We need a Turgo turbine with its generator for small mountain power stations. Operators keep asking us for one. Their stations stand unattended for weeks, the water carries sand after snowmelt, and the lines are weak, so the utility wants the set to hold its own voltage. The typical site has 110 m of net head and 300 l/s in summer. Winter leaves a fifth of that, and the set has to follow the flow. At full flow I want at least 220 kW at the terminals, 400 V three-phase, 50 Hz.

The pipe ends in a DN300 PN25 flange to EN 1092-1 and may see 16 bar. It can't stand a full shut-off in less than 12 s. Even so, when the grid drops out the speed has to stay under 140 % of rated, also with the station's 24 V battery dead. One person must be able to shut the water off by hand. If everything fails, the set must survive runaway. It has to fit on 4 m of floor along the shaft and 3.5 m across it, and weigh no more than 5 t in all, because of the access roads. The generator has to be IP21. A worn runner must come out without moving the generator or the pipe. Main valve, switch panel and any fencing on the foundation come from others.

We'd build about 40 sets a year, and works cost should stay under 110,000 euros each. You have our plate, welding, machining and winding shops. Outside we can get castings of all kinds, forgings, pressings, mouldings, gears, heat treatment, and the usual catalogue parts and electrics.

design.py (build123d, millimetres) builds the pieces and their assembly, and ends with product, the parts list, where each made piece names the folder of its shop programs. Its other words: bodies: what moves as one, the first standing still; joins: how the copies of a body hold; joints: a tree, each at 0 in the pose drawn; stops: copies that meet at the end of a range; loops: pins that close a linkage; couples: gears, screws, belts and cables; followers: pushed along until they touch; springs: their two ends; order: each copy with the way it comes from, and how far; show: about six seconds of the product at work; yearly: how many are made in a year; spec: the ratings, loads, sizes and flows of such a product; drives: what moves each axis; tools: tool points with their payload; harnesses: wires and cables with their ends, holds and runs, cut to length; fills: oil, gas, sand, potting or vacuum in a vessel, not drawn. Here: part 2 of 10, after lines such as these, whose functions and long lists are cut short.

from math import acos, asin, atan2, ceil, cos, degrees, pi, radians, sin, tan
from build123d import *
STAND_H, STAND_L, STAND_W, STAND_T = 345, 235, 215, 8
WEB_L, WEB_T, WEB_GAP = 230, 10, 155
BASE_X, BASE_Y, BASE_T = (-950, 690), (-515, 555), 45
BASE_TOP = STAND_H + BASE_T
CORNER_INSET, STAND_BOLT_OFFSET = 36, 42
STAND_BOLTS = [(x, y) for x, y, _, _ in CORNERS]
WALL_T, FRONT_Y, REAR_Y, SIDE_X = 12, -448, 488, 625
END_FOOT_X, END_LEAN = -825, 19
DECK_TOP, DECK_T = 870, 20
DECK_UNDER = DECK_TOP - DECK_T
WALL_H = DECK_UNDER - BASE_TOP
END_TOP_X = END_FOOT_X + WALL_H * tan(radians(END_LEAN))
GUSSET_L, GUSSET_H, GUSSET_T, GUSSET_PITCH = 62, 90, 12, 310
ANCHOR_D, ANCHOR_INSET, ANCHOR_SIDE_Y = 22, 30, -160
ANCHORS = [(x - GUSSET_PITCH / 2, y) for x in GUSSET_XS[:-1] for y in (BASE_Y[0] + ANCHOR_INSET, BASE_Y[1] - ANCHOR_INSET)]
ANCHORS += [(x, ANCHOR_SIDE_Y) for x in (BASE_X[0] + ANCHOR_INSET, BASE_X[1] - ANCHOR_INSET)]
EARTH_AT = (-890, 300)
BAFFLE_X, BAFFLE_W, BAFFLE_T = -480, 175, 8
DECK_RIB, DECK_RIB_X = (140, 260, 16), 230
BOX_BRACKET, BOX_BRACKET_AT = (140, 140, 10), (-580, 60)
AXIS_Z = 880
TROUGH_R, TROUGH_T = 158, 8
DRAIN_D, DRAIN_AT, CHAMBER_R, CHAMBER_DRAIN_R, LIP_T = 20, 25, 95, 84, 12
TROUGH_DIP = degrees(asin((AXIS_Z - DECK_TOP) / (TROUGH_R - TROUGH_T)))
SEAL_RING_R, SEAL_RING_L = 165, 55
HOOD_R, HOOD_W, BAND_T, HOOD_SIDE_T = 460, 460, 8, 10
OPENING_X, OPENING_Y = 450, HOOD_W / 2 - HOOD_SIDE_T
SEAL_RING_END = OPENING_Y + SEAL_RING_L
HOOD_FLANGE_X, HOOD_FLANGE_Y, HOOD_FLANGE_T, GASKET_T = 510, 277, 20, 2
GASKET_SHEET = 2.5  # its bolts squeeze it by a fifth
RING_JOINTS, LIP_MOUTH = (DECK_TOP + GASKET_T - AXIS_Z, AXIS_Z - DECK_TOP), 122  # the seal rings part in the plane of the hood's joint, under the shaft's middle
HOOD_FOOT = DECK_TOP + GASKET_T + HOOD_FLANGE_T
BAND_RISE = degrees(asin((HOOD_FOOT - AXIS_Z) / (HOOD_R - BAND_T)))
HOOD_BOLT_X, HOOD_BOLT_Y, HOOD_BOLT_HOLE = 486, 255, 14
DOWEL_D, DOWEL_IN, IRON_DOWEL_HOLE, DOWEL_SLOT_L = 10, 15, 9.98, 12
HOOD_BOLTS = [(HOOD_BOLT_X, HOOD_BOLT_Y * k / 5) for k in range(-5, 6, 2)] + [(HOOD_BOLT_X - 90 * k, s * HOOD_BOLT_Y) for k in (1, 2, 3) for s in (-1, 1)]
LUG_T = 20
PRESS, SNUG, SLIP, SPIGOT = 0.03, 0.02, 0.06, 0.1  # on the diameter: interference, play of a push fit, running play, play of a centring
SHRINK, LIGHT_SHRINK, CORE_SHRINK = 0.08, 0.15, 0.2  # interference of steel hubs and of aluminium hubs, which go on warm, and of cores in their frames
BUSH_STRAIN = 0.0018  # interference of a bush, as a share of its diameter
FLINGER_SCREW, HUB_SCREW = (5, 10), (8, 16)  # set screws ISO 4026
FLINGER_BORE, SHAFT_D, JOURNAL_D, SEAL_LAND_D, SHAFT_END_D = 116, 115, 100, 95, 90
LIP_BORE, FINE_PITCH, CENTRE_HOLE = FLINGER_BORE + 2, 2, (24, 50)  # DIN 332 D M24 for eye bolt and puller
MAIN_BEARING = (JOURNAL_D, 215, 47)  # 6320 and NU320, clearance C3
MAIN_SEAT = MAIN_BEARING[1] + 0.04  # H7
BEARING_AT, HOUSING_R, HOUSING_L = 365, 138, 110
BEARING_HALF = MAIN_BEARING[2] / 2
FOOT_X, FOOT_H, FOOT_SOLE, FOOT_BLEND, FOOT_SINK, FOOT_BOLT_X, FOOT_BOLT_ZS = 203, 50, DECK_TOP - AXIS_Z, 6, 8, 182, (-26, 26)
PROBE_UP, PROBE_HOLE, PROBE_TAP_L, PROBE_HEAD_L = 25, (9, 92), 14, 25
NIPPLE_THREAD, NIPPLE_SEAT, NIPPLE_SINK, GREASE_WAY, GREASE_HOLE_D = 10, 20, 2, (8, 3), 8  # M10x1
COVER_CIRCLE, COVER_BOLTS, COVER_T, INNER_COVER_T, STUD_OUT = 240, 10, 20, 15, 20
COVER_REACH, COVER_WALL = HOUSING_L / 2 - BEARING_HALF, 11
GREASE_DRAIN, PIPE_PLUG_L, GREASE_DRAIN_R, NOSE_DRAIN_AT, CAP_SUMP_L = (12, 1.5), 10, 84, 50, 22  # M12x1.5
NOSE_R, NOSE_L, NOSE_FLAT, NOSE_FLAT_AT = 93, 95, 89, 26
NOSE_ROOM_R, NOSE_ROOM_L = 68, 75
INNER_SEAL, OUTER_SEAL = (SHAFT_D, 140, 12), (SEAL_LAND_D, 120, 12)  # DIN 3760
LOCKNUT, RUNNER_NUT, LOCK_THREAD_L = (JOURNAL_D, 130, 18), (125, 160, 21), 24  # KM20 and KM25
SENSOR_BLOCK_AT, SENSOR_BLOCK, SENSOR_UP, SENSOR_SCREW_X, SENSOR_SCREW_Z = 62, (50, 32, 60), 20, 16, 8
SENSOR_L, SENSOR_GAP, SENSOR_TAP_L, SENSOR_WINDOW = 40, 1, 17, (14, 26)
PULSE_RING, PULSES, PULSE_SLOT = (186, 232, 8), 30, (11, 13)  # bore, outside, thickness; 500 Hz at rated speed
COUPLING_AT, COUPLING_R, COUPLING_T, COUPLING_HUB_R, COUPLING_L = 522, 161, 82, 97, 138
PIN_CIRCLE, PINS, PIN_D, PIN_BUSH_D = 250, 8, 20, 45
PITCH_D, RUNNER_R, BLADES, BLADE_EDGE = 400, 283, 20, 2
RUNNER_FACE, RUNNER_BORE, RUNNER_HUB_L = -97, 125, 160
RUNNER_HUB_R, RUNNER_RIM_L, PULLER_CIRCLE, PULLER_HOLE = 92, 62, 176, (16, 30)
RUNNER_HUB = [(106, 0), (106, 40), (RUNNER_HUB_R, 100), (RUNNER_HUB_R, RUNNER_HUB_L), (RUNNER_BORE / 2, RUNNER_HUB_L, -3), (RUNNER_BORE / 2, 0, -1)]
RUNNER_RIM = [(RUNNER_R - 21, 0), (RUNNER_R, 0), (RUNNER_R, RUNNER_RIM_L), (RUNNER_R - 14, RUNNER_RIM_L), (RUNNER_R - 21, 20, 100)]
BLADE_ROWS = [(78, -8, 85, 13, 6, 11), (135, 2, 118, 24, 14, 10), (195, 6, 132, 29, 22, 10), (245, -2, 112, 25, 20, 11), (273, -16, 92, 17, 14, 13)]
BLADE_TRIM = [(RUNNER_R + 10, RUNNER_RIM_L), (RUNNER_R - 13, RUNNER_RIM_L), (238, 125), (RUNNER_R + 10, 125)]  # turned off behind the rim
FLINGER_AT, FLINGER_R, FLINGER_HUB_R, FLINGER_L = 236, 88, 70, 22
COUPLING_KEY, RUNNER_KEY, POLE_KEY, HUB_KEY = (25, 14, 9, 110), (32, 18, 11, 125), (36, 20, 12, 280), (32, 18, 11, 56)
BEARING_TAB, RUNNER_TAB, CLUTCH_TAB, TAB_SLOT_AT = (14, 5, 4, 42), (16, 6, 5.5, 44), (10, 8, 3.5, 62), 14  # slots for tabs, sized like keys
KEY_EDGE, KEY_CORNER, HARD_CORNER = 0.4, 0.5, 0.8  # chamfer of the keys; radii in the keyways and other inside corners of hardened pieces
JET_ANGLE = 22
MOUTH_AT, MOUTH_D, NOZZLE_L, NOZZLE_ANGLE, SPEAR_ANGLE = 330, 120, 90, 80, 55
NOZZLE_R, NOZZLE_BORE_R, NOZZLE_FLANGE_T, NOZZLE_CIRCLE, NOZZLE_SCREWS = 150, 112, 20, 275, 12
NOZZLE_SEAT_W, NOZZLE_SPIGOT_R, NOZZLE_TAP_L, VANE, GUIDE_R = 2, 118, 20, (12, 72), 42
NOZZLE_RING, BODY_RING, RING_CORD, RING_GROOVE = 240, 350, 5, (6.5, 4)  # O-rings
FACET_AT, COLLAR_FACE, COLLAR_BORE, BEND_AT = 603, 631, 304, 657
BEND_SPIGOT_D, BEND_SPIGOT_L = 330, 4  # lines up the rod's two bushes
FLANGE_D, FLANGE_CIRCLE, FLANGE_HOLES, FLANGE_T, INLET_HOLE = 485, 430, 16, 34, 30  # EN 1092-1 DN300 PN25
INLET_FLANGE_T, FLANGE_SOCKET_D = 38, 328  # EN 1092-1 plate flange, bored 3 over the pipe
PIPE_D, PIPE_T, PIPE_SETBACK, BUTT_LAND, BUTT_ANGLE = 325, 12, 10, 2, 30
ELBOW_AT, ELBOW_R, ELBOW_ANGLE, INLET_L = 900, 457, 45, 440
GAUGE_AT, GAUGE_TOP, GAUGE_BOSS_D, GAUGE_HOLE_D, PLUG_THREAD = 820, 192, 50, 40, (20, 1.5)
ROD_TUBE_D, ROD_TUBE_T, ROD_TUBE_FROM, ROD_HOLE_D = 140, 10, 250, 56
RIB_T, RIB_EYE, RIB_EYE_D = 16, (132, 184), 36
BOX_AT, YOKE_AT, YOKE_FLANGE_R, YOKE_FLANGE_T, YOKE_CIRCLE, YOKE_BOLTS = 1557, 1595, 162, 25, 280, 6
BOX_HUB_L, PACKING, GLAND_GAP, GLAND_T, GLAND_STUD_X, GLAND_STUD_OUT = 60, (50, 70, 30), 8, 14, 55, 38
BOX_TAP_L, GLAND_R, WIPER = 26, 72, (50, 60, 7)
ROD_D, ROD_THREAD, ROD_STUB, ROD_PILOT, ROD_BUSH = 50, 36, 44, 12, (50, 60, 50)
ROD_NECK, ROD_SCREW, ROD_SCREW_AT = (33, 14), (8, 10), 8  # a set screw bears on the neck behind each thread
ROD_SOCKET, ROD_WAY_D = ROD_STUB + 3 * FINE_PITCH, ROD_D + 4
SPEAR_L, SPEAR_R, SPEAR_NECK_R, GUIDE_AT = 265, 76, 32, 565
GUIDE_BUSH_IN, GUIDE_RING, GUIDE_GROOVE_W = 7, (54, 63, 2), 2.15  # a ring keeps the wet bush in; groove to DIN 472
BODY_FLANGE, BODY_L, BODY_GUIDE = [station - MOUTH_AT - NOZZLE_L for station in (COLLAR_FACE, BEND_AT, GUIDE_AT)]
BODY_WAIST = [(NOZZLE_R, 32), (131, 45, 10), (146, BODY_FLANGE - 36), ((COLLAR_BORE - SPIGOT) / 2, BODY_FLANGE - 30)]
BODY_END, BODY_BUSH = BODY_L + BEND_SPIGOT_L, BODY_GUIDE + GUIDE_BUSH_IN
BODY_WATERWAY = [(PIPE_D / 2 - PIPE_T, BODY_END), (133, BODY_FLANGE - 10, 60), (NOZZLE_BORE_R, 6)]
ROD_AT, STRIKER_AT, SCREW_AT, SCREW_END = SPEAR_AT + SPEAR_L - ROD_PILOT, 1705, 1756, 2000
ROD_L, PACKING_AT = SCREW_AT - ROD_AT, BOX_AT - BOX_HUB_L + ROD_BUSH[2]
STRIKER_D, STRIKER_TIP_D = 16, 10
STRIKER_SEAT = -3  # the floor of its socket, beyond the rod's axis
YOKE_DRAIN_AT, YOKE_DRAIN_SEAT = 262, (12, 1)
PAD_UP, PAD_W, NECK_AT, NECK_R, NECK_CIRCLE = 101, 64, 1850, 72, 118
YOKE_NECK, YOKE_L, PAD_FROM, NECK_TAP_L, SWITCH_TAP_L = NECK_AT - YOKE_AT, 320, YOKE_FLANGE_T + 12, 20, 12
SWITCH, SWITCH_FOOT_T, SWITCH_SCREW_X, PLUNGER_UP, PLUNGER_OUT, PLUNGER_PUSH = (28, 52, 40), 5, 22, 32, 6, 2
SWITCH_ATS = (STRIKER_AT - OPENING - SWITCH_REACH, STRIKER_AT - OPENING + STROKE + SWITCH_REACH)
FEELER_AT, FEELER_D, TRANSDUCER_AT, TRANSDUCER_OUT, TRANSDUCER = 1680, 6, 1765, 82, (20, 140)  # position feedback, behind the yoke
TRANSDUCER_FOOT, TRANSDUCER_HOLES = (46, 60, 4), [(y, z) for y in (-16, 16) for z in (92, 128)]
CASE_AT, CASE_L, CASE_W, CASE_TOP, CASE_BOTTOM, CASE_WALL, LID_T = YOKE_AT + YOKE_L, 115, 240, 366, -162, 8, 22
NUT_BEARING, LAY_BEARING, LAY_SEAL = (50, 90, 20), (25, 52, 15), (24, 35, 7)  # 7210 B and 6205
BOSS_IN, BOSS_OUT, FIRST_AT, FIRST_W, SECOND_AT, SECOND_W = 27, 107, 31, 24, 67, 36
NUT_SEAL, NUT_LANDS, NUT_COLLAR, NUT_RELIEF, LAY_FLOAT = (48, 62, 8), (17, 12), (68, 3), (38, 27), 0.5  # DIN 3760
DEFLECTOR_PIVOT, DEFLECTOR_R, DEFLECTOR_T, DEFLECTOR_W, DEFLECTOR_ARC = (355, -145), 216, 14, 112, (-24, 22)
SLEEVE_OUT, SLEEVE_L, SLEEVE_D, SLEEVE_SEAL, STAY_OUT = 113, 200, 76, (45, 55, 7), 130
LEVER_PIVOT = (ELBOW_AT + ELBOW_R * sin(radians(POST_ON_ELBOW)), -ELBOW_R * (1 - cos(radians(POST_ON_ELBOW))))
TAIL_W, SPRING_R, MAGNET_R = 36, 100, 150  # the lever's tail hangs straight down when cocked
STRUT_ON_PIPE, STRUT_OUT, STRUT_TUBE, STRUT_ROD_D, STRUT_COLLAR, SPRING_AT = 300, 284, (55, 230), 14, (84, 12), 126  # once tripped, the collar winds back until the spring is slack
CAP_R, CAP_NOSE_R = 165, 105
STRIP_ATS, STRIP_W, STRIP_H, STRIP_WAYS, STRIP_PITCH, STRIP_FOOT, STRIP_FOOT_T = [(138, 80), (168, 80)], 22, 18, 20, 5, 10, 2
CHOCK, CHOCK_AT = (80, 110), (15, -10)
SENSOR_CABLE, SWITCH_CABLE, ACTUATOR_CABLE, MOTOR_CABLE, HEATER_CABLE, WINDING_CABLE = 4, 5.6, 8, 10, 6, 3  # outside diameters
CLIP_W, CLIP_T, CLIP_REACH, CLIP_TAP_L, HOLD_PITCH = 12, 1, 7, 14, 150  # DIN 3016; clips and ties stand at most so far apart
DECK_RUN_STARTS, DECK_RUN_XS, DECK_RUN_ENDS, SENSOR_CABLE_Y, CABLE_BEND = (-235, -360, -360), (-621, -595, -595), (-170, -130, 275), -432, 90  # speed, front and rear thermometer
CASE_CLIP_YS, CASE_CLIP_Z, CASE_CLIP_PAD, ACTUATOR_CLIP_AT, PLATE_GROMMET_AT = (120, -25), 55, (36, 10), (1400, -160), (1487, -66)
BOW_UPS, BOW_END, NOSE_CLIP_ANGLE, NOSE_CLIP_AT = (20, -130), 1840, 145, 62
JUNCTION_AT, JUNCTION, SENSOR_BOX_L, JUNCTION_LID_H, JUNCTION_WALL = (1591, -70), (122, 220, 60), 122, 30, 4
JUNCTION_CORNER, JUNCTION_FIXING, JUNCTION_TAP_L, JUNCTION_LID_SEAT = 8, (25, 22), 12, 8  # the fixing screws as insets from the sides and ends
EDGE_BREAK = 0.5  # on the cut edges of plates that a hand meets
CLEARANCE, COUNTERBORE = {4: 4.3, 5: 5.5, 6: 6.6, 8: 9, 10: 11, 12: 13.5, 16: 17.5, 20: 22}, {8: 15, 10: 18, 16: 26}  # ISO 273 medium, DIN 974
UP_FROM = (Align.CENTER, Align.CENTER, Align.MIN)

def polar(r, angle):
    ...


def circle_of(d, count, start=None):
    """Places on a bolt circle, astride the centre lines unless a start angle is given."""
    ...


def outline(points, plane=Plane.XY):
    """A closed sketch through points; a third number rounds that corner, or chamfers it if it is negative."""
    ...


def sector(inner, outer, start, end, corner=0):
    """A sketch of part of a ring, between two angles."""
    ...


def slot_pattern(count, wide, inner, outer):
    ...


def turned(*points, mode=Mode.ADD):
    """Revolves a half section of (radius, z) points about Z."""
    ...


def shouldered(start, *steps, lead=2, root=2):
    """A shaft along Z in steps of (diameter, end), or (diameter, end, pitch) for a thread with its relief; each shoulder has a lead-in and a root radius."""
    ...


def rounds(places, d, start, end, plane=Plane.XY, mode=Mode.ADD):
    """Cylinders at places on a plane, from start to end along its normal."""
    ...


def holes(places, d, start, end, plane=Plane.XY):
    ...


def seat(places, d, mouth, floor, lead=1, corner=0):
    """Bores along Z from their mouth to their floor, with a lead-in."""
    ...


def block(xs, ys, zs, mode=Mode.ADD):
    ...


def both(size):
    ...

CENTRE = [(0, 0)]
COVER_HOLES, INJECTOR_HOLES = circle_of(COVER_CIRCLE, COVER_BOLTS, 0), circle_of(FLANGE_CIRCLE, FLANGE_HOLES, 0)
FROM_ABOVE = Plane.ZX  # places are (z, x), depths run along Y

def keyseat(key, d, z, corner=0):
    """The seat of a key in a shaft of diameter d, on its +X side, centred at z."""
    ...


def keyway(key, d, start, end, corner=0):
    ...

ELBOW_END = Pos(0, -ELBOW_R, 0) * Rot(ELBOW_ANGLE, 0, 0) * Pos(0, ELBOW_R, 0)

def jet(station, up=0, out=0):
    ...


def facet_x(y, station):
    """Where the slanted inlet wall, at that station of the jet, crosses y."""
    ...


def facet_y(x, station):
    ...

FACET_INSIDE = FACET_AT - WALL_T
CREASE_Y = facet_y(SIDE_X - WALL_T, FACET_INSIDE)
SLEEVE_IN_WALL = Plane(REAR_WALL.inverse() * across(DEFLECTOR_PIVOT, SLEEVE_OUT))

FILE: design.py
INLET = jet(ELBOW_AT) * ELBOW_END * Pos(0, 0, INLET_L)
INLET_LOW = (INLET * Pos(0, -FLANGE_D / 2, 0)).position
STRUT_FOOT = (ELBOW_END * Pos(0, 0, STRUT_ON_PIPE)).position
STRUT_PIVOT, SPRING_PIN = (ELBOW_AT + STRUT_FOOT.Z, STRUT_FOOT.Y), (LEVER_PIVOT[0], LEVER_PIVOT[1] - SPRING_R)
STRUT_SPAN = Vector(STRUT_PIVOT) - Vector(SPRING_PIN)


def spaced(start, end):
    """Even places for clips or ties."""
    spans = ceil(abs(end - start) / HOLD_PITCH)
    return [start + (end - start) * k / spans for k in range(spans)] + [end]


def deck_run(start, x, y, end):
    """The clips of a cable that runs from a bearing round the hood's corner to the sensor box; in each, Y is its way."""
    side = 1 if y > 0 else -1
    return ([Pos(at, y, DECK_TOP) * Rot(0, 0, 90) for at in spaced(start, x + CABLE_BEND)]
            + [Pos(x, at, DECK_TOP) * Rot(0, 0, 90 + side * 90) for at in spaced(y - side * CABLE_BEND, end)])


def clip_screws(clips, d):
    return [clip * Pos(d / 2 + CLIP_REACH, 0) for clip in clips]


def junction_fixings(long):
    return [(x, y) for x in both(JUNCTION[0] - 2 * JUNCTION_FIXING[0]) for y in both(long - 2 * JUNCTION_FIXING[1])]


def strip_holes(ways):
    return [(0, y) for y in both(ways * STRIP_PITCH + STRIP_FOOT)]


DECK_RUNS = [deck_run(*run) for run in zip(DECK_RUN_STARTS, DECK_RUN_XS, (SENSOR_CABLE_Y, -BEARING_AT, BEARING_AT), DECK_RUN_ENDS)]
DECK_CLIPS = [clip for run in DECK_RUNS for clip in run]
NOSE_CLIP = Rot(0, 0, NOSE_CLIP_ANGLE) * Plane((NOSE_R, 0, NOSE_CLIP_AT), x_dir=(0, 0, 1), z_dir=(1, 0, 0)).location
CASE_CLIPS = [Plane((CASE_W / 2 + CASE_CLIP_PAD[1], y, CASE_CLIP_Z), x_dir=(0, 0, 1), z_dir=(1, 0, 0)).location for y in CASE_CLIP_YS]


# ---------------------------------------------------------------- Stands and lower casing

def make_stand_plate():
    with BuildPart() as plate:
        Box(STAND_L, STAND_W, STAND_T)
        holes([(STAND_BOLT_OFFSET, STAND_BOLT_OFFSET)], ANCHOR_D, *both(STAND_T))
    return plate.part


def make_stand_web():
    with BuildPart() as web:
        Box(WEB_L, STAND_H - 2 * STAND_T, WEB_T)
    return web.part


def make_base_flange():
    """Open over the tailrace."""
    left, right, front, rear = END_FOOT_X + 20, SIDE_X - WALL_T, FRONT_Y + WALL_T, REAR_Y - WALL_T
    with BuildPart() as base:
        block(BASE_X, BASE_Y, (0, BASE_T))
        extrude(outline([(left, front, 20), (right, front, 20), (right, CREASE_Y), (facet_x(rear, FACET_INSIDE), rear, 20), (left, rear, 20)]), BASE_T, mode=Mode.SUBTRACT)
        chamfer(base.edges().group_by(Axis.Z)[0] + base.faces().sort_by(Axis.Z)[-1].outer_wire().edges(), EDGE_BREAK)
        seat(ANCHORS + STAND_BOLTS, ANCHOR_D, BASE_T, 0, lead=EDGE_BREAK)
        holes([EARTH_AT], 12, 0, BASE_T)
    return base.part


def long_wall_outline(right):
    """A wall across the shaft, notched for the bearing's trough; the origin is on the shaft."""
    low, high = BASE_TOP - AXIS_Z, DECK_UNDER - AXIS_Z
    with BuildSketch() as sketch:
        Polygon((END_FOOT_X, low), (right, low), (right, high), (END_TOP_X, high), align=None)
        Circle(TROUGH_R, mode=Mode.SUBTRACT)
    return sketch.sketch


def make_front_wall():
    with BuildPart() as wall:
        extrude(long_wall_outline(SIDE_X), WALL_T)
    return wall.part


def make_rear_wall():
    with BuildPart() as wall:
        extrude(long_wall_outline(facet_x(REAR_Y, FACET_INSIDE)), WALL_T)
        holes(CENTRE, SLEEVE_D, 0, SLEEVE_L, SLEEVE_IN_WALL)
    return wall.part


def make_side_wall():
    with BuildPart() as wall:
        Box(CREASE_Y - FRONT_Y - WALL_T, WALL_H, WALL_T, align=Align.MIN)
    return wall.part


def make_inlet_wall():
    """Square to the jet; the origin is on the jet."""
    middle = jet(FACET_INSIDE).position
    with BuildPart() as wall:
        block([(y - middle.Y) / cos(radians(JET_ANGLE)) for y in (CREASE_Y, REAR_Y)], (BASE_TOP - middle.Z, DECK_UNDER - middle.Z), (0, WALL_T))
        holes(CENTRE, COLLAR_BORE + 4, 0, WALL_T)  # only the collar centres the nozzle
    return wall.part


def make_end_wall():
    with BuildPart() as wall:
        Box(REAR_Y - FRONT_Y - 2 * WALL_T, (WALL_H - WALL_T * sin(radians(END_LEAN))) / cos(radians(END_LEAN)), WALL_T, align=Align.MIN)
    return wall.part


DECK_CLIP_SCREWS = [tuple(screw.position)[:2] for screw in clip_screws(DECK_CLIPS, SENSOR_CABLE)]


def deck_holes(side):
    """The tapped holes for hood and bearing housings, by size, and the places of their dowels."""
    feet = [(side * FOOT_BOLT_X, end * (BEARING_AT + z)) for end in (-1, 1) for z in FOOT_BOLT_ZS]
    dowels = [(side * HOOD_BOLT_X, 0)] + [(side * FOOT_BOLT_X, end * BEARING_AT) for end in (-1, 1)]
    return {12: [(side * x, y) for x, y in HOOD_BOLTS], 16: feet}, dowels


def deck_half(side, far_edge):
    """The deck on one side of the shaft, cut back for the troughs, the seal rings and the runner."""
    rim = TROUGH_R * cos(radians(TROUGH_DIP))
    notch = [(rim, SEAL_RING_END), (SEAL_RING_R, SEAL_RING_END), (SEAL_RING_R, OPENING_Y), (OPENING_X, OPENING_Y)]
    near_edge = [(rim, REAR_Y), *notch, *[(x, -y) for x, y in notch[::-1]], (rim, FRONT_Y)]
    tapped, dowels = deck_holes(side)
    with BuildPart() as deck:
        extrude(outline([(side * x, y) for x, y in near_edge] + far_edge), DECK_T)
        chamfer([edge for edge in deck.edges().group_by(Axis.Z)[-1] if any(edge.distance_to((*corner, DECK_T)) < EDGE_BREAK for corner in far_edge)], EDGE_BREAK)
        for size, places in tapped.items():
            holes(places, size, 0, DECK_T)
        holes(dowels, DOWEL_D - PRESS, 0, DECK_T)
    return deck.part


def make_inlet_deck():
    return deck_half(1, [(SIDE_X, FRONT_Y), (SIDE_X, facet_y(SIDE_X, FACET_AT)), (facet_x(REAR_Y, FACET_AT), REAR_Y)])


def make_end_deck():
    with BuildPart() as deck:
        add(deck_half(-1, [(END_TOP_X, FRONT_Y), (END_TOP_X, REAR_Y)]))
        holes(DECK_CLIP_SCREWS, 5, DECK_T - CLIP_TAP_L, DECK_T)
    return deck.part


def trough(length):
    """A rolled shell that keeps the spray off a bearing housing."""
    with BuildPart() as shell:
        extrude(sector(TROUGH_R - TROUGH_T, TROUGH_R, 180 + TROUGH_DIP, 360 - TROUGH_DIP), length)
        holes([(DRAIN_AT, 0)], DRAIN_D, -TROUGH_R, 0, FROM_ABOVE)  # drains it and lets air into the casing
    return shell.part


def make_front_trough():
    return trough(-FRONT_Y - SEAL_RING_END)


def make_rear_trough():
    return trough(REAR_Y - SEAL_RING_END)


def seal_ring(joint):
    """Part of the labyrinth chamber round a flinger, from its joint face on."""
    lip, far_lip = LIP_BORE / 2, SEAL_RING_L - LIP_T
    turned((lip, 0), (SEAL_RING_R, 0), (SEAL_RING_R, SEAL_RING_L), (lip, SEAL_RING_L), (lip, far_lip), (CHAMBER_R, far_lip), (CHAMBER_R, LIP_T), (lip, LIP_T))
    split(bisect_by=FROM_ABOVE.offset(joint))


def make_upper_seal_ring():
    """Welded between the hood's flanges, and faced with them."""
    with BuildPart() as half:
        seal_ring(RING_JOINTS[0])
        block(both(LIP_MOUTH), (RING_JOINTS[0], 0), (0, SEAL_RING_L), Mode.SUBTRACT)  # passes over the shaft
    return half.part


def make_lower_seal_ring():
    """Faced flush with the deck, so that the hood meets no step."""
    with BuildPart() as half:
        seal_ring(RING_JOINTS[1])
        holes([(0, CHAMBER_DRAIN_R)], DRAIN_D, 0, LIP_T)  # leads the thrown-off water back inside
    return half.part


def gusset(length, height):
    with BuildPart() as plate:
        extrude(outline([(10, 0), (length, 0), (length, 5), (5, height), (0, height), (0, 10)]), GUSSET_T / 2, both=True)
    return plate.part


def make_gusset():
    return gusset(GUSSET_L, GUSSET_H)


def make_collar_gusset():
    return gusset(118, 46)


def make_splash_baffle():
    """Strips the water that the runner would carry up into the hood"""
    with BuildPart() as baffle:
        block((0, BAFFLE_W), both(2 * SEAL_RING_END), (0, BAFFLE_T))
    return baffle.part


def make_deck_rib():
    """Carries the deck beside a bearing's foot"""
    wide, deep, thick = DECK_RIB
    with BuildPart() as rib:
        extrude(outline([(0, 0, -15), (0, -deep), (15, -deep), (wide, -25), (wide, 0)]), thick / 2, both=True)
    return rib.part


def make_sleeve_stay():
    """Takes the jet's push on the deflector to the inlet wall, one on each side of the jet"""
    wall, eye = DEFLECTOR_PIVOT[0] - FACET_INSIDE, SLEEVE_D / 2 + 16
    with BuildPart() as stay:
        extrude(outline([(wall, -125), (eye, -eye, 40), (eye, eye, 40), (wall, eye)]), WALL_T)
        holes(CENTRE, SLEEVE_D + 0.2, 0, WALL_T)
    return stay.part


BOX_BRACKET_TAPS = [at[::-1] for at in junction_fixings(SENSOR_BOX_L)]


def make_box_bracket():
    """Stands on the deck and carries the sensors' junction box"""
    with BuildPart() as bracket:
        Box(*BOX_BRACKET, align=UP_FROM)
        fillet(bracket.edges().filter_by(Axis.Z).group_by(Axis.X)[0], 12)
        holes(BOX_BRACKET_TAPS, 5, 0, BOX_BRACKET[2])
    return bracket.part


def collar_back():
    """What is cut from the collar's back, as (x, z) points: it follows the crease between the inlet wall and the side wall."""
    crease = (facet_y(SIDE_X, FACET_AT) - jet(FACET_AT).position.Y) / cos(radians(JET_ANGLE))
    edge = FLANGE_D / 2 + 5
    drop = (edge + crease) * tan(radians(JET_ANGLE))
    return [(-edge, -drop), (edge, -drop), (edge, 0), (crease, 0)]


def make_inlet_collar():
    """Seats the injector."""
    thick, back = COLLAR_FACE - FACET_AT, collar_back()[0][1]
    with BuildPart() as collar:
        turned((COLLAR_BORE / 2, back), (FLANGE_D / 2, back), (FLANGE_D / 2, thick, -2), (COLLAR_BORE / 2, thick, -2))
        extrude(outline(collar_back(), Plane.XZ), FLANGE_D, both=True, mode=Mode.SUBTRACT)
        holes(INJECTOR_HOLES, 20, back, thick)
    return collar.part


# ---------------------------------------------------------------- Hood

def hood_joint(thick, dowel_hole, *end):
    """Half of the frame on which the hood stands; end is its outline toward the shaft."""
    edge = [*end, (SEAL_RING_R, HOOD_FLANGE_Y), (HOOD_FLANGE_X, HOOD_FLANGE_Y)]
    with BuildPart() as frame:
        extrude(outline([(OPENING_X, OPENING_Y), *edge, *[(x, -y) for x, y in edge[::-1]], (OPENING_X, -OPENING_Y)]), thick)
        holes(HOOD_BOLTS, HOOD_BOLT_HOLE, 0, thick)
        holes([(HOOD_BOLT_X, 0)], dowel_hole, 0, thick)
    return frame.part


def make_hood_flange():
    with BuildPart() as flange:
        add(hood_joint(HOOD_FLANGE_T, DOWEL_D, (SEAL_RING_R, OPENING_Y)))
        top = flange.edges().group_by(Axis.Z)[-1]
        chamfer([top.sort_by(Axis.X)[-1], top.sort_by(Axis.Y)[0], top.sort_by(Axis.Y)[-1]], EDGE_BREAK)
    return flange.part


def make_hood_gasket():
    """Runs on between the seal rings, round their chamber and out along both lips."""
    tip, far_lip = LIP_MOUTH / 2, SEAL_RING_L - LIP_T
    tongues = [(tip, 0), (tip, LIP_T), (CHAMBER_R, LIP_T), (CHAMBER_R, far_lip), (tip, far_lip), (tip, SEAL_RING_L), (SEAL_RING_R, SEAL_RING_L)]
    return hood_joint(GASKET_SHEET, HOOD_BOLT_HOLE, *[(x, OPENING_Y + y) for x, y in tongues])


def make_hood_side():
    with BuildPart() as side:
        extrude(sector(SEAL_RING_R, HOOD_R - BAND_T, 0, 180), HOOD_SIDE_T)
        split(bisect_by=FROM_ABOVE.offset(HOOD_FOOT - AXIS_Z))
    return side.part


def make_hood_band():
    with BuildPart() as band:
        extrude(sector(HOOD_R - BAND_T, HOOD_R, BAND_RISE, 180 - BAND_RISE), HOOD_W / 2, both=True)
        chamfer(band.edges().filter_by(GeomType.CIRCLE).group_by(SortBy.RADIUS)[-1], EDGE_BREAK)
    return band.part


def make_hood_lug():
    with BuildPart() as lug:
        extrude(outline([(125, 428), (322, 310), (306, 478, 36)]), LUG_T / 2, both=True)
        holes(CENTRE, 2 * HOOD_R, *both(LUG_T))
        holes([(270, 418)], 40, *both(LUG_T))
    return lug.part


# ---------------------------------------------------------------- Turbine rotor and its bearings

def centre_holes(start, end):
    holes(CENTRE, CENTRE_HOLE[0], start, start + CENTRE_HOLE[1])
    holes(CENTRE, CENTRE_HOLE[0], end - CENTRE_HOLE[1], end)


TURBINE_TABS = [(RUNNER_TAB, RUNNER_NUT[0], RUNNER_FACE - TAB_SLOT_AT)] + [(BEARING_TAB, JOURNAL_D, end * (BEARING_AT + BEARING_HALF + TAB_SLOT_AT)) for end in (-1, 1)]


def make_turbine_shaft():
    inner, outer = BEARING_AT - BEARING_HALF, BEARING_AT + BEARING_HALF
    start, hub_end, end = -outer - LOCK_THREAD_L, RUNNER_FACE + RUNNER_HUB_L, COUPLING_AT + COUPLING_L
    with BuildPart() as shaft:
        shouldered(start, (JOURNAL_D, 3 - outer, FINE_PITCH), (JOURNAL_D + PRESS, -inner), (SHAFT_D, -SEAL_RING_END - 5), (FLINGER_BORE + SHRINK, RUNNER_FACE - LOCK_THREAD_L),
                   (RUNNER_NUT[0], RUNNER_FACE + 3, FINE_PITCH), (RUNNER_BORE + SHRINK, hub_end), (145, hub_end + 30), (FLINGER_BORE + SHRINK, SEAL_RING_END + 5),
                   (SHAFT_D, inner), (JOURNAL_D + PRESS, outer - 3), (JOURNAL_D, outer + LOCK_THREAD_L, FINE_PITCH), (SEAL_LAND_D, COUPLING_AT), (SHAFT_END_D + SHRINK, end))
        keyseat(RUNNER_KEY, RUNNER_BORE, RUNNER_FACE + RUNNER_HUB_L / 2)
        keyseat(COUPLING_KEY, SHAFT_END_D, COUPLING_AT + COUPLING_L / 2)
        for slot in TURBINE_TABS:
            keyseat(*slot)
        centre_holes(start, end)
    return shaft.part


def blade_arcs(lead, depth, hollow, trail, thick):
    """Face and back of a blade that stands on +X and runs toward -Y, each by its inlet, belly and outlet."""
    face = [Vector(-lead, 3), Vector(-lead - hollow, 0.45 * depth), Vector(trail - lead, depth)]
    return face, [point + polar(thick, angle) for point, angle in zip(face, (215, 180, 140))]


def blade_section(radius, *sizes):
    face, back = blade_arcs(*sizes)
    with BuildSketch(Plane.YZ.offset(radius)) as sketch:
        with BuildLine():
            ThreePointArc(*face)
            Line(face[-1], back[-1])
            ThreePointArc(*back[::-1])
            Line(back[0], face[0])
        make_face()
    return sketch.sketch


def blade_bevel(radius, *sizes):
    """What is milled off the back, so that the inlet edge cuts into the jet."""
    face, back = blade_arcs(*sizes)
    edge, heel = face[0] + (back[0] - face[0]).normalized() * BLADE_EDGE, Edge.make_three_point_arc(*back) @ 0.18
    run = (heel - edge).normalized()
    ends = [edge - 4 * run, heel + 4 * run]
    return outline([(p.X, p.Y) for p in ends + [end + 20 * run.rotate(Axis.Z, 90) for end in ends[::-1]]], Plane.YZ.offset(1.01 * radius))


def runner_wheel(machined):
    """Spoon-shaped blades between a hub and a rim; the jet enters at z = 0 and leaves by the other face"""
    with BuildPart() as blade:
        loft([blade_section(*row) for row in BLADE_ROWS])
        if machined:
            loft([blade_bevel(*row) for row in BLADE_ROWS], mode=Mode.SUBTRACT)
            split(bisect_by=Plane.YZ.offset(BLADE_ROWS[0][0] + 2))
    with BuildPart() as wheel:
        turned(*RUNNER_HUB)
        with PolarLocations(0, BLADES):
            add(blade.part)
        turned(*RUNNER_RIM)
        if machined:
            turned(*BLADE_TRIM, mode=Mode.SUBTRACT)
    return wheel.part


def make_runner():
    with BuildPart() as runner:
        add(runner_wheel(machined=True))
        keyway(RUNNER_KEY, RUNNER_BORE, 0, RUNNER_HUB_L)
        holes(circle_of(PULLER_CIRCLE, 2), PULLER_HOLE[0], 0, PULLER_HOLE[1])  # for eye bolts and puller
    return runner.part


def set_screw_way(bore, z, angle):
    """Where a set screw meets its shaft; the normal points outward."""
    return Plane((*polar(bore / 2, angle), z), z_dir=(*polar(1, angle), 0))


FLINGER_WAY = set_screw_way(FLINGER_BORE + SHRINK, FLINGER_L - 6, 0)

def make_flinger():
    bore = FLINGER_BORE / 2
    with BuildPart() as flinger:
        turned((bore, 0, -1), (FLINGER_R, 0), (FLINGER_R, 5), (FLINGER_HUB_R, 10, 2), (FLINGER_HUB_R, FLINGER_L, -1), (bore, FLINGER_L))
        holes(CENTRE, FLINGER_SCREW[0], -1, FLINGER_HUB_R - bore, FLINGER_WAY)
    return flinger.part


FOOT_SCREWS = [(z, x) for z in FOOT_BOLT_ZS for x in both(2 * FOOT_BOLT_X)]
FOOT_DOWELS = [(0, x) for x in both(2 * FOOT_BOLT_X)]


def feet_outline():
    with BuildSketch() as sketch:
        Circle(HOUSING_R)
        with Locations((0, FOOT_SOLE + FOOT_H / 2)):
            Rectangle(2 * FOOT_X, FOOT_H)
        fillet(sketch.vertices().filter_by(lambda corner: corner.Y > 0 and abs(corner.X) < HOUSING_R), FOOT_BLEND)
    return sketch.sketch


def make_bearing_housing():
    """Hangs in its trough by two feet, which are dowelled to the deck."""
    top = FOOT_SOLE + FOOT_H
    back, front = both(HOUSING_L)
    with BuildPart() as housing:
        extrude(feet_outline(), front, both=True)
        seat(CENTRE, MAIN_SEAT, front, 0)
        seat(CENTRE, MAIN_SEAT, back, 0)
        holes(COVER_HOLES, CLEARANCE[12], back, front)
        holes(FOOT_SCREWS, CLEARANCE[16], FOOT_SOLE, top, FROM_ABOVE)
        holes(FOOT_SCREWS, COUNTERBORE[16], top - FOOT_SINK, top, FROM_ABOVE)
        holes(FOOT_DOWELS, DOWEL_D, FOOT_SOLE, FOOT_SOLE + DOWEL_IN, FROM_ABOVE)
        for side in (-1, 1):
            block((side * (HOUSING_R - 1), side * FOOT_X), (-HOUSING_R, FOOT_SOLE), (back, front), Mode.SUBTRACT)
        holes(CENTRE, NIPPLE_THREAD - 1, 0, HOUSING_R, FROM_ABOVE)
        holes(CENTRE, NIPPLE_THREAD, HOUSING_R - PROBE_TAP_L, HOUSING_R, FROM_ABOVE)
        holes(CENTRE, NIPPLE_SEAT, HOUSING_R - NIPPLE_SINK, HOUSING_R, FROM_ABOVE)
        block(both(GREASE_WAY[0]), (0, MAIN_BEARING[1] / 2 + GREASE_WAY[1]), (back, front), Mode.SUBTRACT)  # leads the grease past the outer ring
        holes([(PROBE_UP, 0)], PROBE_HOLE[0], -FOOT_X, PROBE_HOLE[1] - FOOT_X, Plane.YZ)  # thermometer pocket
        holes([(PROBE_UP, 0)], NIPPLE_THREAD, -FOOT_X, PROBE_TAP_L - FOOT_X, Plane.YZ)
    return housing.part


def bearing_cover(*section, hole_d=CLEARANCE[12]):
    """A cover whose spigot reaches the outer ring; z = 0 is the housing's face, and the section goes on from the spigot's root."""
    spigot = (MAIN_BEARING[1] - SPIGOT) / 2
    turned((spigot - COVER_WALL - 1, 0, 4), (spigot - COVER_WALL, -COVER_REACH), (spigot, -COVER_REACH, -1), (spigot, 0, 0.8), *section)
    holes(COVER_HOLES, hole_d, 0, COVER_T)


def seal_pocket(seal, face):
    """The part of a cover's section that holds a lip seal flush with its face."""
    return [(seal[1] / 2, face, -1), (seal[1] / 2, face - seal[2]), (seal[0] / 2 + 1, face - seal[2])]


def grease_drain(mouth, depth):
    """Lets the spent grease out; mouth is a plane that looks into the metal"""
    thread, pitch = GREASE_DRAIN
    holes(CENTRE, thread - pitch, 0, depth, mouth)
    holes(CENTRE, thread, 0, PROBE_TAP_L, mouth)


NOSE_DRAIN, CAP_DRAIN = [Plane((0, -r, z), z_dir=(0, 1, 0)) for r, z in ((NOSE_R, NOSE_DRAIN_AT), (CAP_R, COVER_T / 2 - 1))]
BLIND_DRAIN = Plane((0, -GREASE_DRAIN_R, COVER_T), z_dir=(0, 0, -1))


def make_inner_cover():
    """Fresh grease enters here only, and has to cross the bearing to the outer cover's drain."""
    with BuildPart() as cover:
        bearing_cover((HOUSING_R, 0), (HOUSING_R, INNER_COVER_T, 3), *seal_pocket(INNER_SEAL, INNER_COVER_T), (SHAFT_D / 2 + 1, 0), hole_d=12)
        holes([(GREASE_HOLE_D - COVER_REACH, 0)], GREASE_HOLE_D, 0, MAIN_BEARING[1] / 2, FROM_ABOVE)
    return cover.part


def make_nose_cover():
    with BuildPart() as cover:
        bearing_cover((HOUSING_R, 0), (HOUSING_R, COVER_T, 3), (NOSE_R, COVER_T, 4), (NOSE_R, NOSE_L, 3), *seal_pocket(OUTER_SEAL, NOSE_L),
                      (SEAL_LAND_D / 2 + 1, NOSE_ROOM_L), (NOSE_ROOM_R, NOSE_ROOM_L, 4), (NOSE_ROOM_R, 0))
        block(both(2 * NOSE_R), (NOSE_FLAT, NOSE_R), (NOSE_FLAT_AT, NOSE_L), Mode.SUBTRACT)
        holes([(SENSOR_BLOCK_AT + SENSOR_SCREW_Z, x) for x in both(2 * SENSOR_SCREW_X)], 8, NOSE_FLAT - SENSOR_TAP_L, NOSE_FLAT, FROM_ABOVE)
        holes(CENTRE, 5, -CLIP_TAP_L, 0, Plane(*clip_screws([NOSE_CLIP], SENSOR_CABLE)))
        grease_drain(NOSE_DRAIN, NOSE_R / 2)
    return cover.part


def make_blind_cover():
    with BuildPart() as cover:
        bearing_cover((HOUSING_R, 0), (HOUSING_R, COVER_T, 3), (0, COVER_T), (0, 0))
        grease_drain(BLIND_DRAIN, COVER_T)
    return cover.part


def sensor_window():
    """Lets the cable out at the far side"""
    wide, _, long = SENSOR_BLOCK
    with BuildSketch(Plane.XY.offset(-long / 2)) as sketch:
        SlotCenterPoint((-wide / 4, SENSOR_UP), (0, SENSOR_UP), SENSOR_WINDOW[0])
    return sketch.sketch


def make_sensor_block():
    """Holds the speed pick-up in front of the pulse ring's teeth."""
    wide, high, long = SENSOR_BLOCK
    with BuildPart() as holder:
        block(both(wide), (0, high), both(long))
        holes([(0, SENSOR_UP)], 12, *both(long))
        extrude(sensor_window(), SENSOR_WINDOW[1], mode=Mode.SUBTRACT)
        holes([(SENSOR_SCREW_Z, x) for x in both(2 * SENSOR_SCREW_X)], CLEARANCE[8], 0, high, FROM_ABOVE)
    return holder.part


def make_pulse_ring():
    """Shrunk on the coupling's hub"""
    bore, outside, thick = PULSE_RING
    with BuildPart() as ring:
        rounds(CENTRE, outside, 0, thick)
        seat(CENTRE, bore, thick, 0)
        extrude(slot_pattern(PULSES, PULSE_SLOT[0], outside / 2 - PULSE_SLOT[1], outside / 2 + 1), thick, mode=Mode.SUBTRACT)
    return ring.part


def coupling_half(hole_d, thick, *hub_end):
    back, bore = COUPLING_L - thick, SHAFT_END_D / 2
    with BuildPart() as half:
        turned((bore, 0, -1), *hub_end, (COUPLING_HUB_R, back, 4), (COUPLING_R, back, 6), (COUPLING_R, COUPLING_L, 6), (bore, COUPLING_L, -1))
        keyway(COUPLING_KEY, SHAFT_END_D, 0, COUPLING_L)
        holes(circle_of(PIN_CIRCLE, PINS), hole_d, back, COUPLING_L)
    return half.part


def make_turbine_coupling():
    land, wide = (PULSE_RING[0] + SHRINK) / 2, PULSE_RING[2]
    return coupling_half(PIN_D, COUPLING_T, (land, 0, -1), (land, wide, 0.8), (COUPLING_HUB_R, wide))


# ---------------------------------------------------------------- Nozzle and spear

def ring_groove(bore, face):
    """The section of an O-ring's groove in a face that looks toward +Z."""
    wide, deep = RING_GROOVE
    return [(bore / 2, face), (bore / 2, face - deep, HARD_CORNER), (bore / 2 + wide, face - deep, HARD_CORNER), (bore / 2 + wide, face)]


def make_nozzle():
    """The mouth is at z = 0, with a narrow seat at the spear's angle"""
    seat_end = (MOUTH_D / 2 + NOZZLE_SEAT_W, NOZZLE_SEAT_W / tan(radians(SPEAR_ANGLE / 2)))
    throat = seat_end[1] + (NOZZLE_BORE_R - seat_end[0]) / tan(radians(NOZZLE_ANGLE / 2))
    flange, spigot = NOZZLE_L - NOZZLE_FLANGE_T, NOZZLE_SPIGOT_R - SPIGOT / 2
    with BuildPart() as nozzle:
        turned((MOUTH_D / 2, 0), (75, 0), (125, 60), (125, flange, 2), (NOZZLE_R, flange, -1), (NOZZLE_R, NOZZLE_L, -1), (spigot, NOZZLE_L, HARD_CORNER),
               (spigot, NOZZLE_L + 5, -1), (NOZZLE_BORE_R, NOZZLE_L + 5), (NOZZLE_BORE_R, throat, 50), seat_end)
        turned(*ring_groove(NOZZLE_RING, NOZZLE_L), mode=Mode.SUBTRACT)
        holes(circle_of(NOZZLE_CIRCLE, NOZZLE_SCREWS), CLEARANCE[12], flange, NOZZLE_L)
    return nozzle.part


def rod_guide():
    """A boss on four vanes, which straighten the flow; they have round noses and tapered tails"""
    half, tail = VANE[0] / 2, BODY_GUIDE + 5
    nose = tail + VANE[1]
    flank = [(3, tail), (half, tail + 25), (half, nose, half - 1)]
    with BuildPart() as guide:
        for plane in (Plane.XZ, Plane.YZ):
            extrude(outline(flank + [(-x, *rest) for x, *rest in flank[::-1]], plane), NOZZLE_R + 5, both=True)
        turned((0, tail), (134, tail), (NOZZLE_R, nose), (0, nose), mode=Mode.INTERSECT)
        turned((0, BODY_GUIDE), (GUIDE_R, BODY_GUIDE, 4), (GUIDE_R, BODY_L - 5, 8), (0, BODY_L - 5))
    return guide.part


def make_nozzle_body():
    """Carries the nozzle at z = 0, and the rod's front guide."""
    spigot, bend_spigot, recess = BODY_WAIST[-1][0], (BEND_SPIGOT_D - SPIGOT) / 2, BODY_WATERWAY[-1][1]
    with BuildPart() as body:
        turned((NOZZLE_SPIGOT_R, recess), (NOZZLE_SPIGOT_R, 0, -0.5), (NOZZLE_R, 0, -2), *BODY_WAIST, (spigot, BODY_FLANGE, 1),
               (FLANGE_D / 2, BODY_FLANGE, 2), (FLANGE_D / 2, BODY_L, 2), (bend_spigot, BODY_L), (bend_spigot, BODY_END, -1), *BODY_WATERWAY)
        add(rod_guide())
        holes(CENTRE, ROD_WAY_D, BODY_GUIDE, BODY_L)
        seat(CENTRE, ROD_BUSH[1], BODY_GUIDE, BODY_BUSH + ROD_BUSH[2])
        holes(CENTRE, GUIDE_RING[1], BODY_BUSH - GUIDE_GROOVE_W, BODY_BUSH)
        turned(*ring_groove(BODY_RING, BODY_L), mode=Mode.SUBTRACT)
        holes(circle_of(NOZZLE_CIRCLE, NOZZLE_SCREWS), 12, 0, NOZZLE_TAP_L)
        holes(INJECTOR_HOLES, CLEARANCE[20], BODY_FLANGE, BODY_L)
    return body.part


TIP_WAY, HEAD_WAY = [set_screw_way(ROD_NECK[0], z, 90) for z in (SPEAR_L - ROD_PILOT - ROD_SCREW_AT, ROD_SCREW_AT)]


def make_spear_tip(socket=ROD_THREAD):
    """Centred on the rod by a pilot bore, screwed home and locked by a set screw"""
    corner, slope, floor = SPEAR_R + 7, tan(radians(SPEAR_ANGLE / 2)), SPEAR_L - ROD_PILOT
    with BuildPart() as tip:
        turned((0, 2), (2 * slope, 2), (corner, corner / slope, 50), (SPEAR_NECK_R, SPEAR_L - 28, 15), (SPEAR_NECK_R, SPEAR_L, -2), (0, SPEAR_L))
        seat(CENTRE, ROD_D, SPEAR_L, floor, corner=HARD_CORNER)
        turned((0, floor), (socket / 2, floor), (socket / 2, floor - ROD_SOCKET, HARD_CORNER), (0, floor - ROD_SOCKET), mode=Mode.SUBTRACT)
        holes(CENTRE, ROD_SCREW[0], -1, SPEAR_R, TIP_WAY)
    return tip.part


STRIKER_SOCKETS = [Plane((0, 0, at - ROD_AT), x_dir=across_it, z_dir=outward) for at, across_it, outward in ((STRIKER_AT, (1, 0, 0), (0, 1, 0)), (FEELER_AT, (0, 1, 0), (1, 0, 0)))]


def make_spear_rod():
    """Each striker stands in a deep socket, which takes its bending off its thread."""
    neck, long = ROD_NECK
    with BuildPart() as rod:
        shouldered(-ROD_STUB, (ROD_THREAD, -long), (neck, 0), (ROD_D - SLIP, ROD_L), (neck, ROD_L + long), (ROD_THREAD, ROD_L + ROD_STUB))
        for socket in STRIKER_SOCKETS:
            holes(CENTRE, 12, -ROD_D, 0, socket)
            holes(CENTRE, STRIKER_D, STRIKER_SEAT, ROD_D, socket)
    return rod.part


def bush(bore, outside, length):
    """Its bore closes to size as it is pressed in."""
    inside, r = [(d + round(BUSH_STRAIN * outside, 2)) / 2 for d in (bore, outside)]
    with BuildPart() as sleeve:
        turned((inside, 0, -0.5), (r - 0.5, 0), (r, 1.5), (r, length - 1.5), (r - 0.5, length), (inside, length, -0.5))
    return sleeve.part


def make_rod_bush():
    return bush(*ROD_BUSH)


# ---------------------------------------------------------------- Inlet bend; what is coped to it has its origin where the elbow starts

def pipe_flange(places, hole_d, thick):
    """The pipe goes into its socket with room for the mill's tolerance, and stops on a shoulder."""
    bore, socket = PIPE_D / 2 - PIPE_T, FLANGE_SOCKET_D / 2
    with BuildPart() as flange:
        turned((bore, 0, -EDGE_BREAK), (FLANGE_D / 2, 0, -EDGE_BREAK), (FLANGE_D / 2, thick, 2), (socket, thick, -1), (socket, PIPE_SETBACK), (bore, PIPE_SETBACK))
        holes(places, hole_d, 0, thick)
    return flange.part


def make_bend_flange():
    with BuildPart() as flange:
        add(pipe_flange(INJECTOR_HOLES, CLEARANCE[20], FLANGE_T))
        holes(CENTRE, BEND_SPIGOT_D, 0, BEND_SPIGOT_L + 1)
    return flange.part


def make_inlet_flange():
    with BuildPart() as flange:
        add(pipe_flange(circle_of(FLANGE_CIRCLE, FLANGE_HOLES), INLET_HOLE, INLET_FLANGE_T))  # EN 1092-1 DN300 PN25, flat face
        chamfer([edge for edge in flange.edges().filter_by(GeomType.CIRCLE) if round(2 * edge.radius) == INLET_HOLE], EDGE_BREAK)
    return flange.part


def elbow_run(d, mode=Mode.ADD):
    with BuildSketch() as section:
        Circle(d / 2)
    revolve(section.sketch, Axis((0, -ELBOW_R, 0), (1, 0, 0)), ELBOW_ANGLE, mode=mode)


def butt_grooves():
    """The two vees of a pipe's butt weld at z = 0, as (radius, z) points."""
    middle, flare = (PIPE_D - PIPE_T) / 2, PIPE_T * tan(radians(BUTT_ANGLE))
    roots = [(middle + side * BUTT_LAND / 2, side) for side in (1, -1)]
    return [[(root, 0), (root + side * PIPE_T, -flare), (root + side * PIPE_T, flare)] for root, side in roots]


def bevel_butt(place=Pos()):
    with BuildPart(mode=Mode.PRIVATE) as grooves:
        for groove in butt_grooves():
            turned(*groove)
    add(place * grooves.part, mode=Mode.SUBTRACT)


def cope_to_bend():
    elbow_run(PIPE_D, Mode.SUBTRACT)
    holes(CENTRE, PIPE_D, 0, INLET_L, Plane(ELBOW_END))


def plate_on_bend(points, thick):
    """An upright plate through (z, y) points, cut to the back of the bend."""
    back = ELBOW_R + PIPE_D / 2
    with BuildSketch(Plane.ZY) as sketch:
        add(outline(points))
        with Locations(Pos(0, -ELBOW_R) * Rot(0, 0, -ELBOW_ANGLE)):
            Circle(back, mode=Mode.SUBTRACT)
            Rectangle(INLET_L, back, align=Align.MIN, mode=Mode.SUBTRACT)
    extrude(sketch.sketch, thick / 2, both=True)


def make_stub_pipe():
    length = ELBOW_AT - BEND_AT - PIPE_SETBACK
    with BuildPart() as pipe:
        rounds(CENTRE, PIPE_D, -length, 0)
        holes(CENTRE, PIPE_D - 2 * PIPE_T, -length, 0)
        bevel_butt()
        holes([(GAUGE_AT - ELBOW_AT, 0)], GAUGE_HOLE_D, 0, PIPE_D, FROM_ABOVE)
    return pipe.part


def make_elbow():
    """A wrought pipe fitting; the rod's way is bored through the welded bend."""
    with BuildPart() as elbow:
        elbow_run(PIPE_D)
        elbow_run(PIPE_D - 2 * PIPE_T, Mode.SUBTRACT)
        bevel_butt()
        bevel_butt(ELBOW_END)
        holes(CENTRE, ROD_HOLE_D, 0, BOX_AT - ELBOW_AT)
    return elbow.part


def make_inlet_pipe():
    with BuildPart() as pipe:
        rounds(CENTRE, PIPE_D, 0, INLET_L - PIPE_SETBACK)
        holes(CENTRE, PIPE_D - 2 * PIPE_T, 0, INLET_L)
        bevel_butt()
        holes(CENTRE, ROD_HOLE_D, 0, BOX_AT - ELBOW_AT, Plane(ELBOW_END.inverse()))
    return pipe.part


def make_gauge_boss():
    """Tapping for a pressure gauge or air vent; z = 0 is its face."""
    crown = PIPE_D / 2 - GAUGE_TOP
    with BuildPart() as boss:
        turned((0, 0), (GAUGE_BOSS_D / 2, 0, 2), (GAUGE_BOSS_D / 2, crown), (GAUGE_HOLE_D / 2, crown), (GAUGE_HOLE_D / 2, crown - PIPE_T, -1), (0, crown - PIPE_T))
        holes(CENTRE, PLUG_THREAD[0], crown - PIPE_T, 0)
    return boss.part


def make_rod_tube():
    with BuildPart() as tube:
        rounds(CENTRE, ROD_TUBE_D, ROD_TUBE_FROM, BOX_AT - ELBOW_AT)
        holes(CENTRE, ROD_TUBE_D - 2 * ROD_TUBE_T, 0, BOX_AT - ELBOW_AT)
        cope_to_bend()
    return tube.part


def make_top_rib():
    """Ends in the eye by which the injector is lifted."""
    end = BOX_AT - ELBOW_AT
    with BuildPart() as rib:
        plate_on_bend([(50, 140), (205, ROD_TUBE_D / 2), (end, ROD_TUBE_D / 2), (end, 150), (195, 145, 25), (150, 295, 46)], RIB_T)
        chamfer([edge for edge in rib.edges().filter_by(Plane.ZY) if edge.center().Y > ROD_TUBE_D], EDGE_BREAK)  # its free edges
        holes([RIB_EYE], RIB_EYE_D, *both(RIB_T), Plane.ZY)
    return rib.part


def make_bottom_rib():
    end = BOX_AT - ELBOW_AT
    with BuildPart() as rib:
        plate_on_bend([(400, -ROD_TUBE_D / 2), (end, -ROD_TUBE_D / 2), (end, -YOKE_FLANGE_R), (560, -225)], RIB_T)
    return rib.part


YOKE_HOLES, YOKE_DOWELS, GLAND_HOLES = circle_of(YOKE_CIRCLE, YOKE_BOLTS, 0), circle_of(YOKE_CIRCLE, 2), [(x, 0) for x in both(2 * GLAND_STUD_X)]


def make_stuffing_box():
    """Closes the rod tube and carries the yoke; z = 0 is the tube's end."""
    face, hub, floor = YOKE_AT - BOX_AT, (ROD_TUBE_D - 1) / 2 - ROD_TUBE_T, PACKING_AT - BOX_AT
    with BuildPart() as box:
        turned((ROD_BUSH[1] / 2, -BOX_HUB_L), (ROD_WAY_D / 2, -BOX_HUB_L), (ROD_WAY_D / 2, -BOX_HUB_L - 8), (hub, -BOX_HUB_L - 8, -3), (hub, 0), (YOKE_FLANGE_R, 0, 3),
               (YOKE_FLANGE_R, face, 2), (PACKING[1] / 2 + 2, face), (PACKING[1] / 2, face - 6), (PACKING[1] / 2, floor), (ROD_BUSH[1] / 2, floor))
        holes(YOKE_HOLES, 16, face - BOX_TAP_L, face)
        holes(GLAND_HOLES, 12, face - BOX_TAP_L, face)
        holes(YOKE_DOWELS, DOWEL_D - PRESS, face - DOWEL_IN, face)
    return box.part


def make_packing_gland():
    """Squeezes the packing, on which it stands at z = 0, and holds the rod's wiper"""
    flange = YOKE_AT + GLAND_GAP - PACKING_AT - PACKING[2]
    nose = (PACKING[1] - 0.2) / 2
    with BuildPart() as gland:
        turned((ROD_D / 2 + 1, 0), (nose, 0, -1), (nose, flange, 2), (GLAND_R, flange), (GLAND_R, flange + GLAND_T, -1), *seal_pocket(WIPER, flange + GLAND_T))
        holes(GLAND_HOLES, CLEARANCE[12], flange, flange + GLAND_T)
    return gland.part


def make_chock():
    with BuildPart() as chock:
        Box(*CHOCK, INLET_LOW.Z, align=UP_FROM)
    return chock.part


# ---------------------------------------------------------------- Spear drive

NECK_HOLES, NECK_DOWELS = circle_of(NECK_CIRCLE, 6, 0), circle_of(NECK_CIRCLE, 2)
SWITCH_SCREWS = [(at - YOKE_AT, x) for at in SWITCH_ATS for x in both(2 * SWITCH_SCREW_X)]
TRANSDUCER_SCREWS = [(y, TRANSDUCER_AT - YOKE_AT + z) for y, z in TRANSDUCER_HOLES]
TRANSDUCER_PAD = [TRANSDUCER_AT - YOKE_AT + TRANSDUCER[1] - z for z in (TRANSDUCER_FOOT[1], 0)]
YOKE_DRAIN = Plane((0, YOKE_DRAIN_SEAT[1] - NECK_R, YOKE_DRAIN_AT), z_dir=(0, -1, 0))
NUT_ROOM_R, NUT_ROOM_AT = NUT_SEAL[0] / 2 + 2, YOKE_L + BOSS_IN - NUT_BEARING[2] - NUT_LANDS[0] - 2
YOKE_SEAL_SEAT = [(NUT_ROOM_R, NUT_ROOM_AT), (NUT_ROOM_R, YOKE_L - NUT_SEAL[2]), (NUT_SEAL[1] / 2, YOKE_L - NUT_SEAL[2]), (NUT_SEAL[1] / 2, YOKE_L - 1), (NUT_SEAL[1] / 2 + 0.5, YOKE_L)]
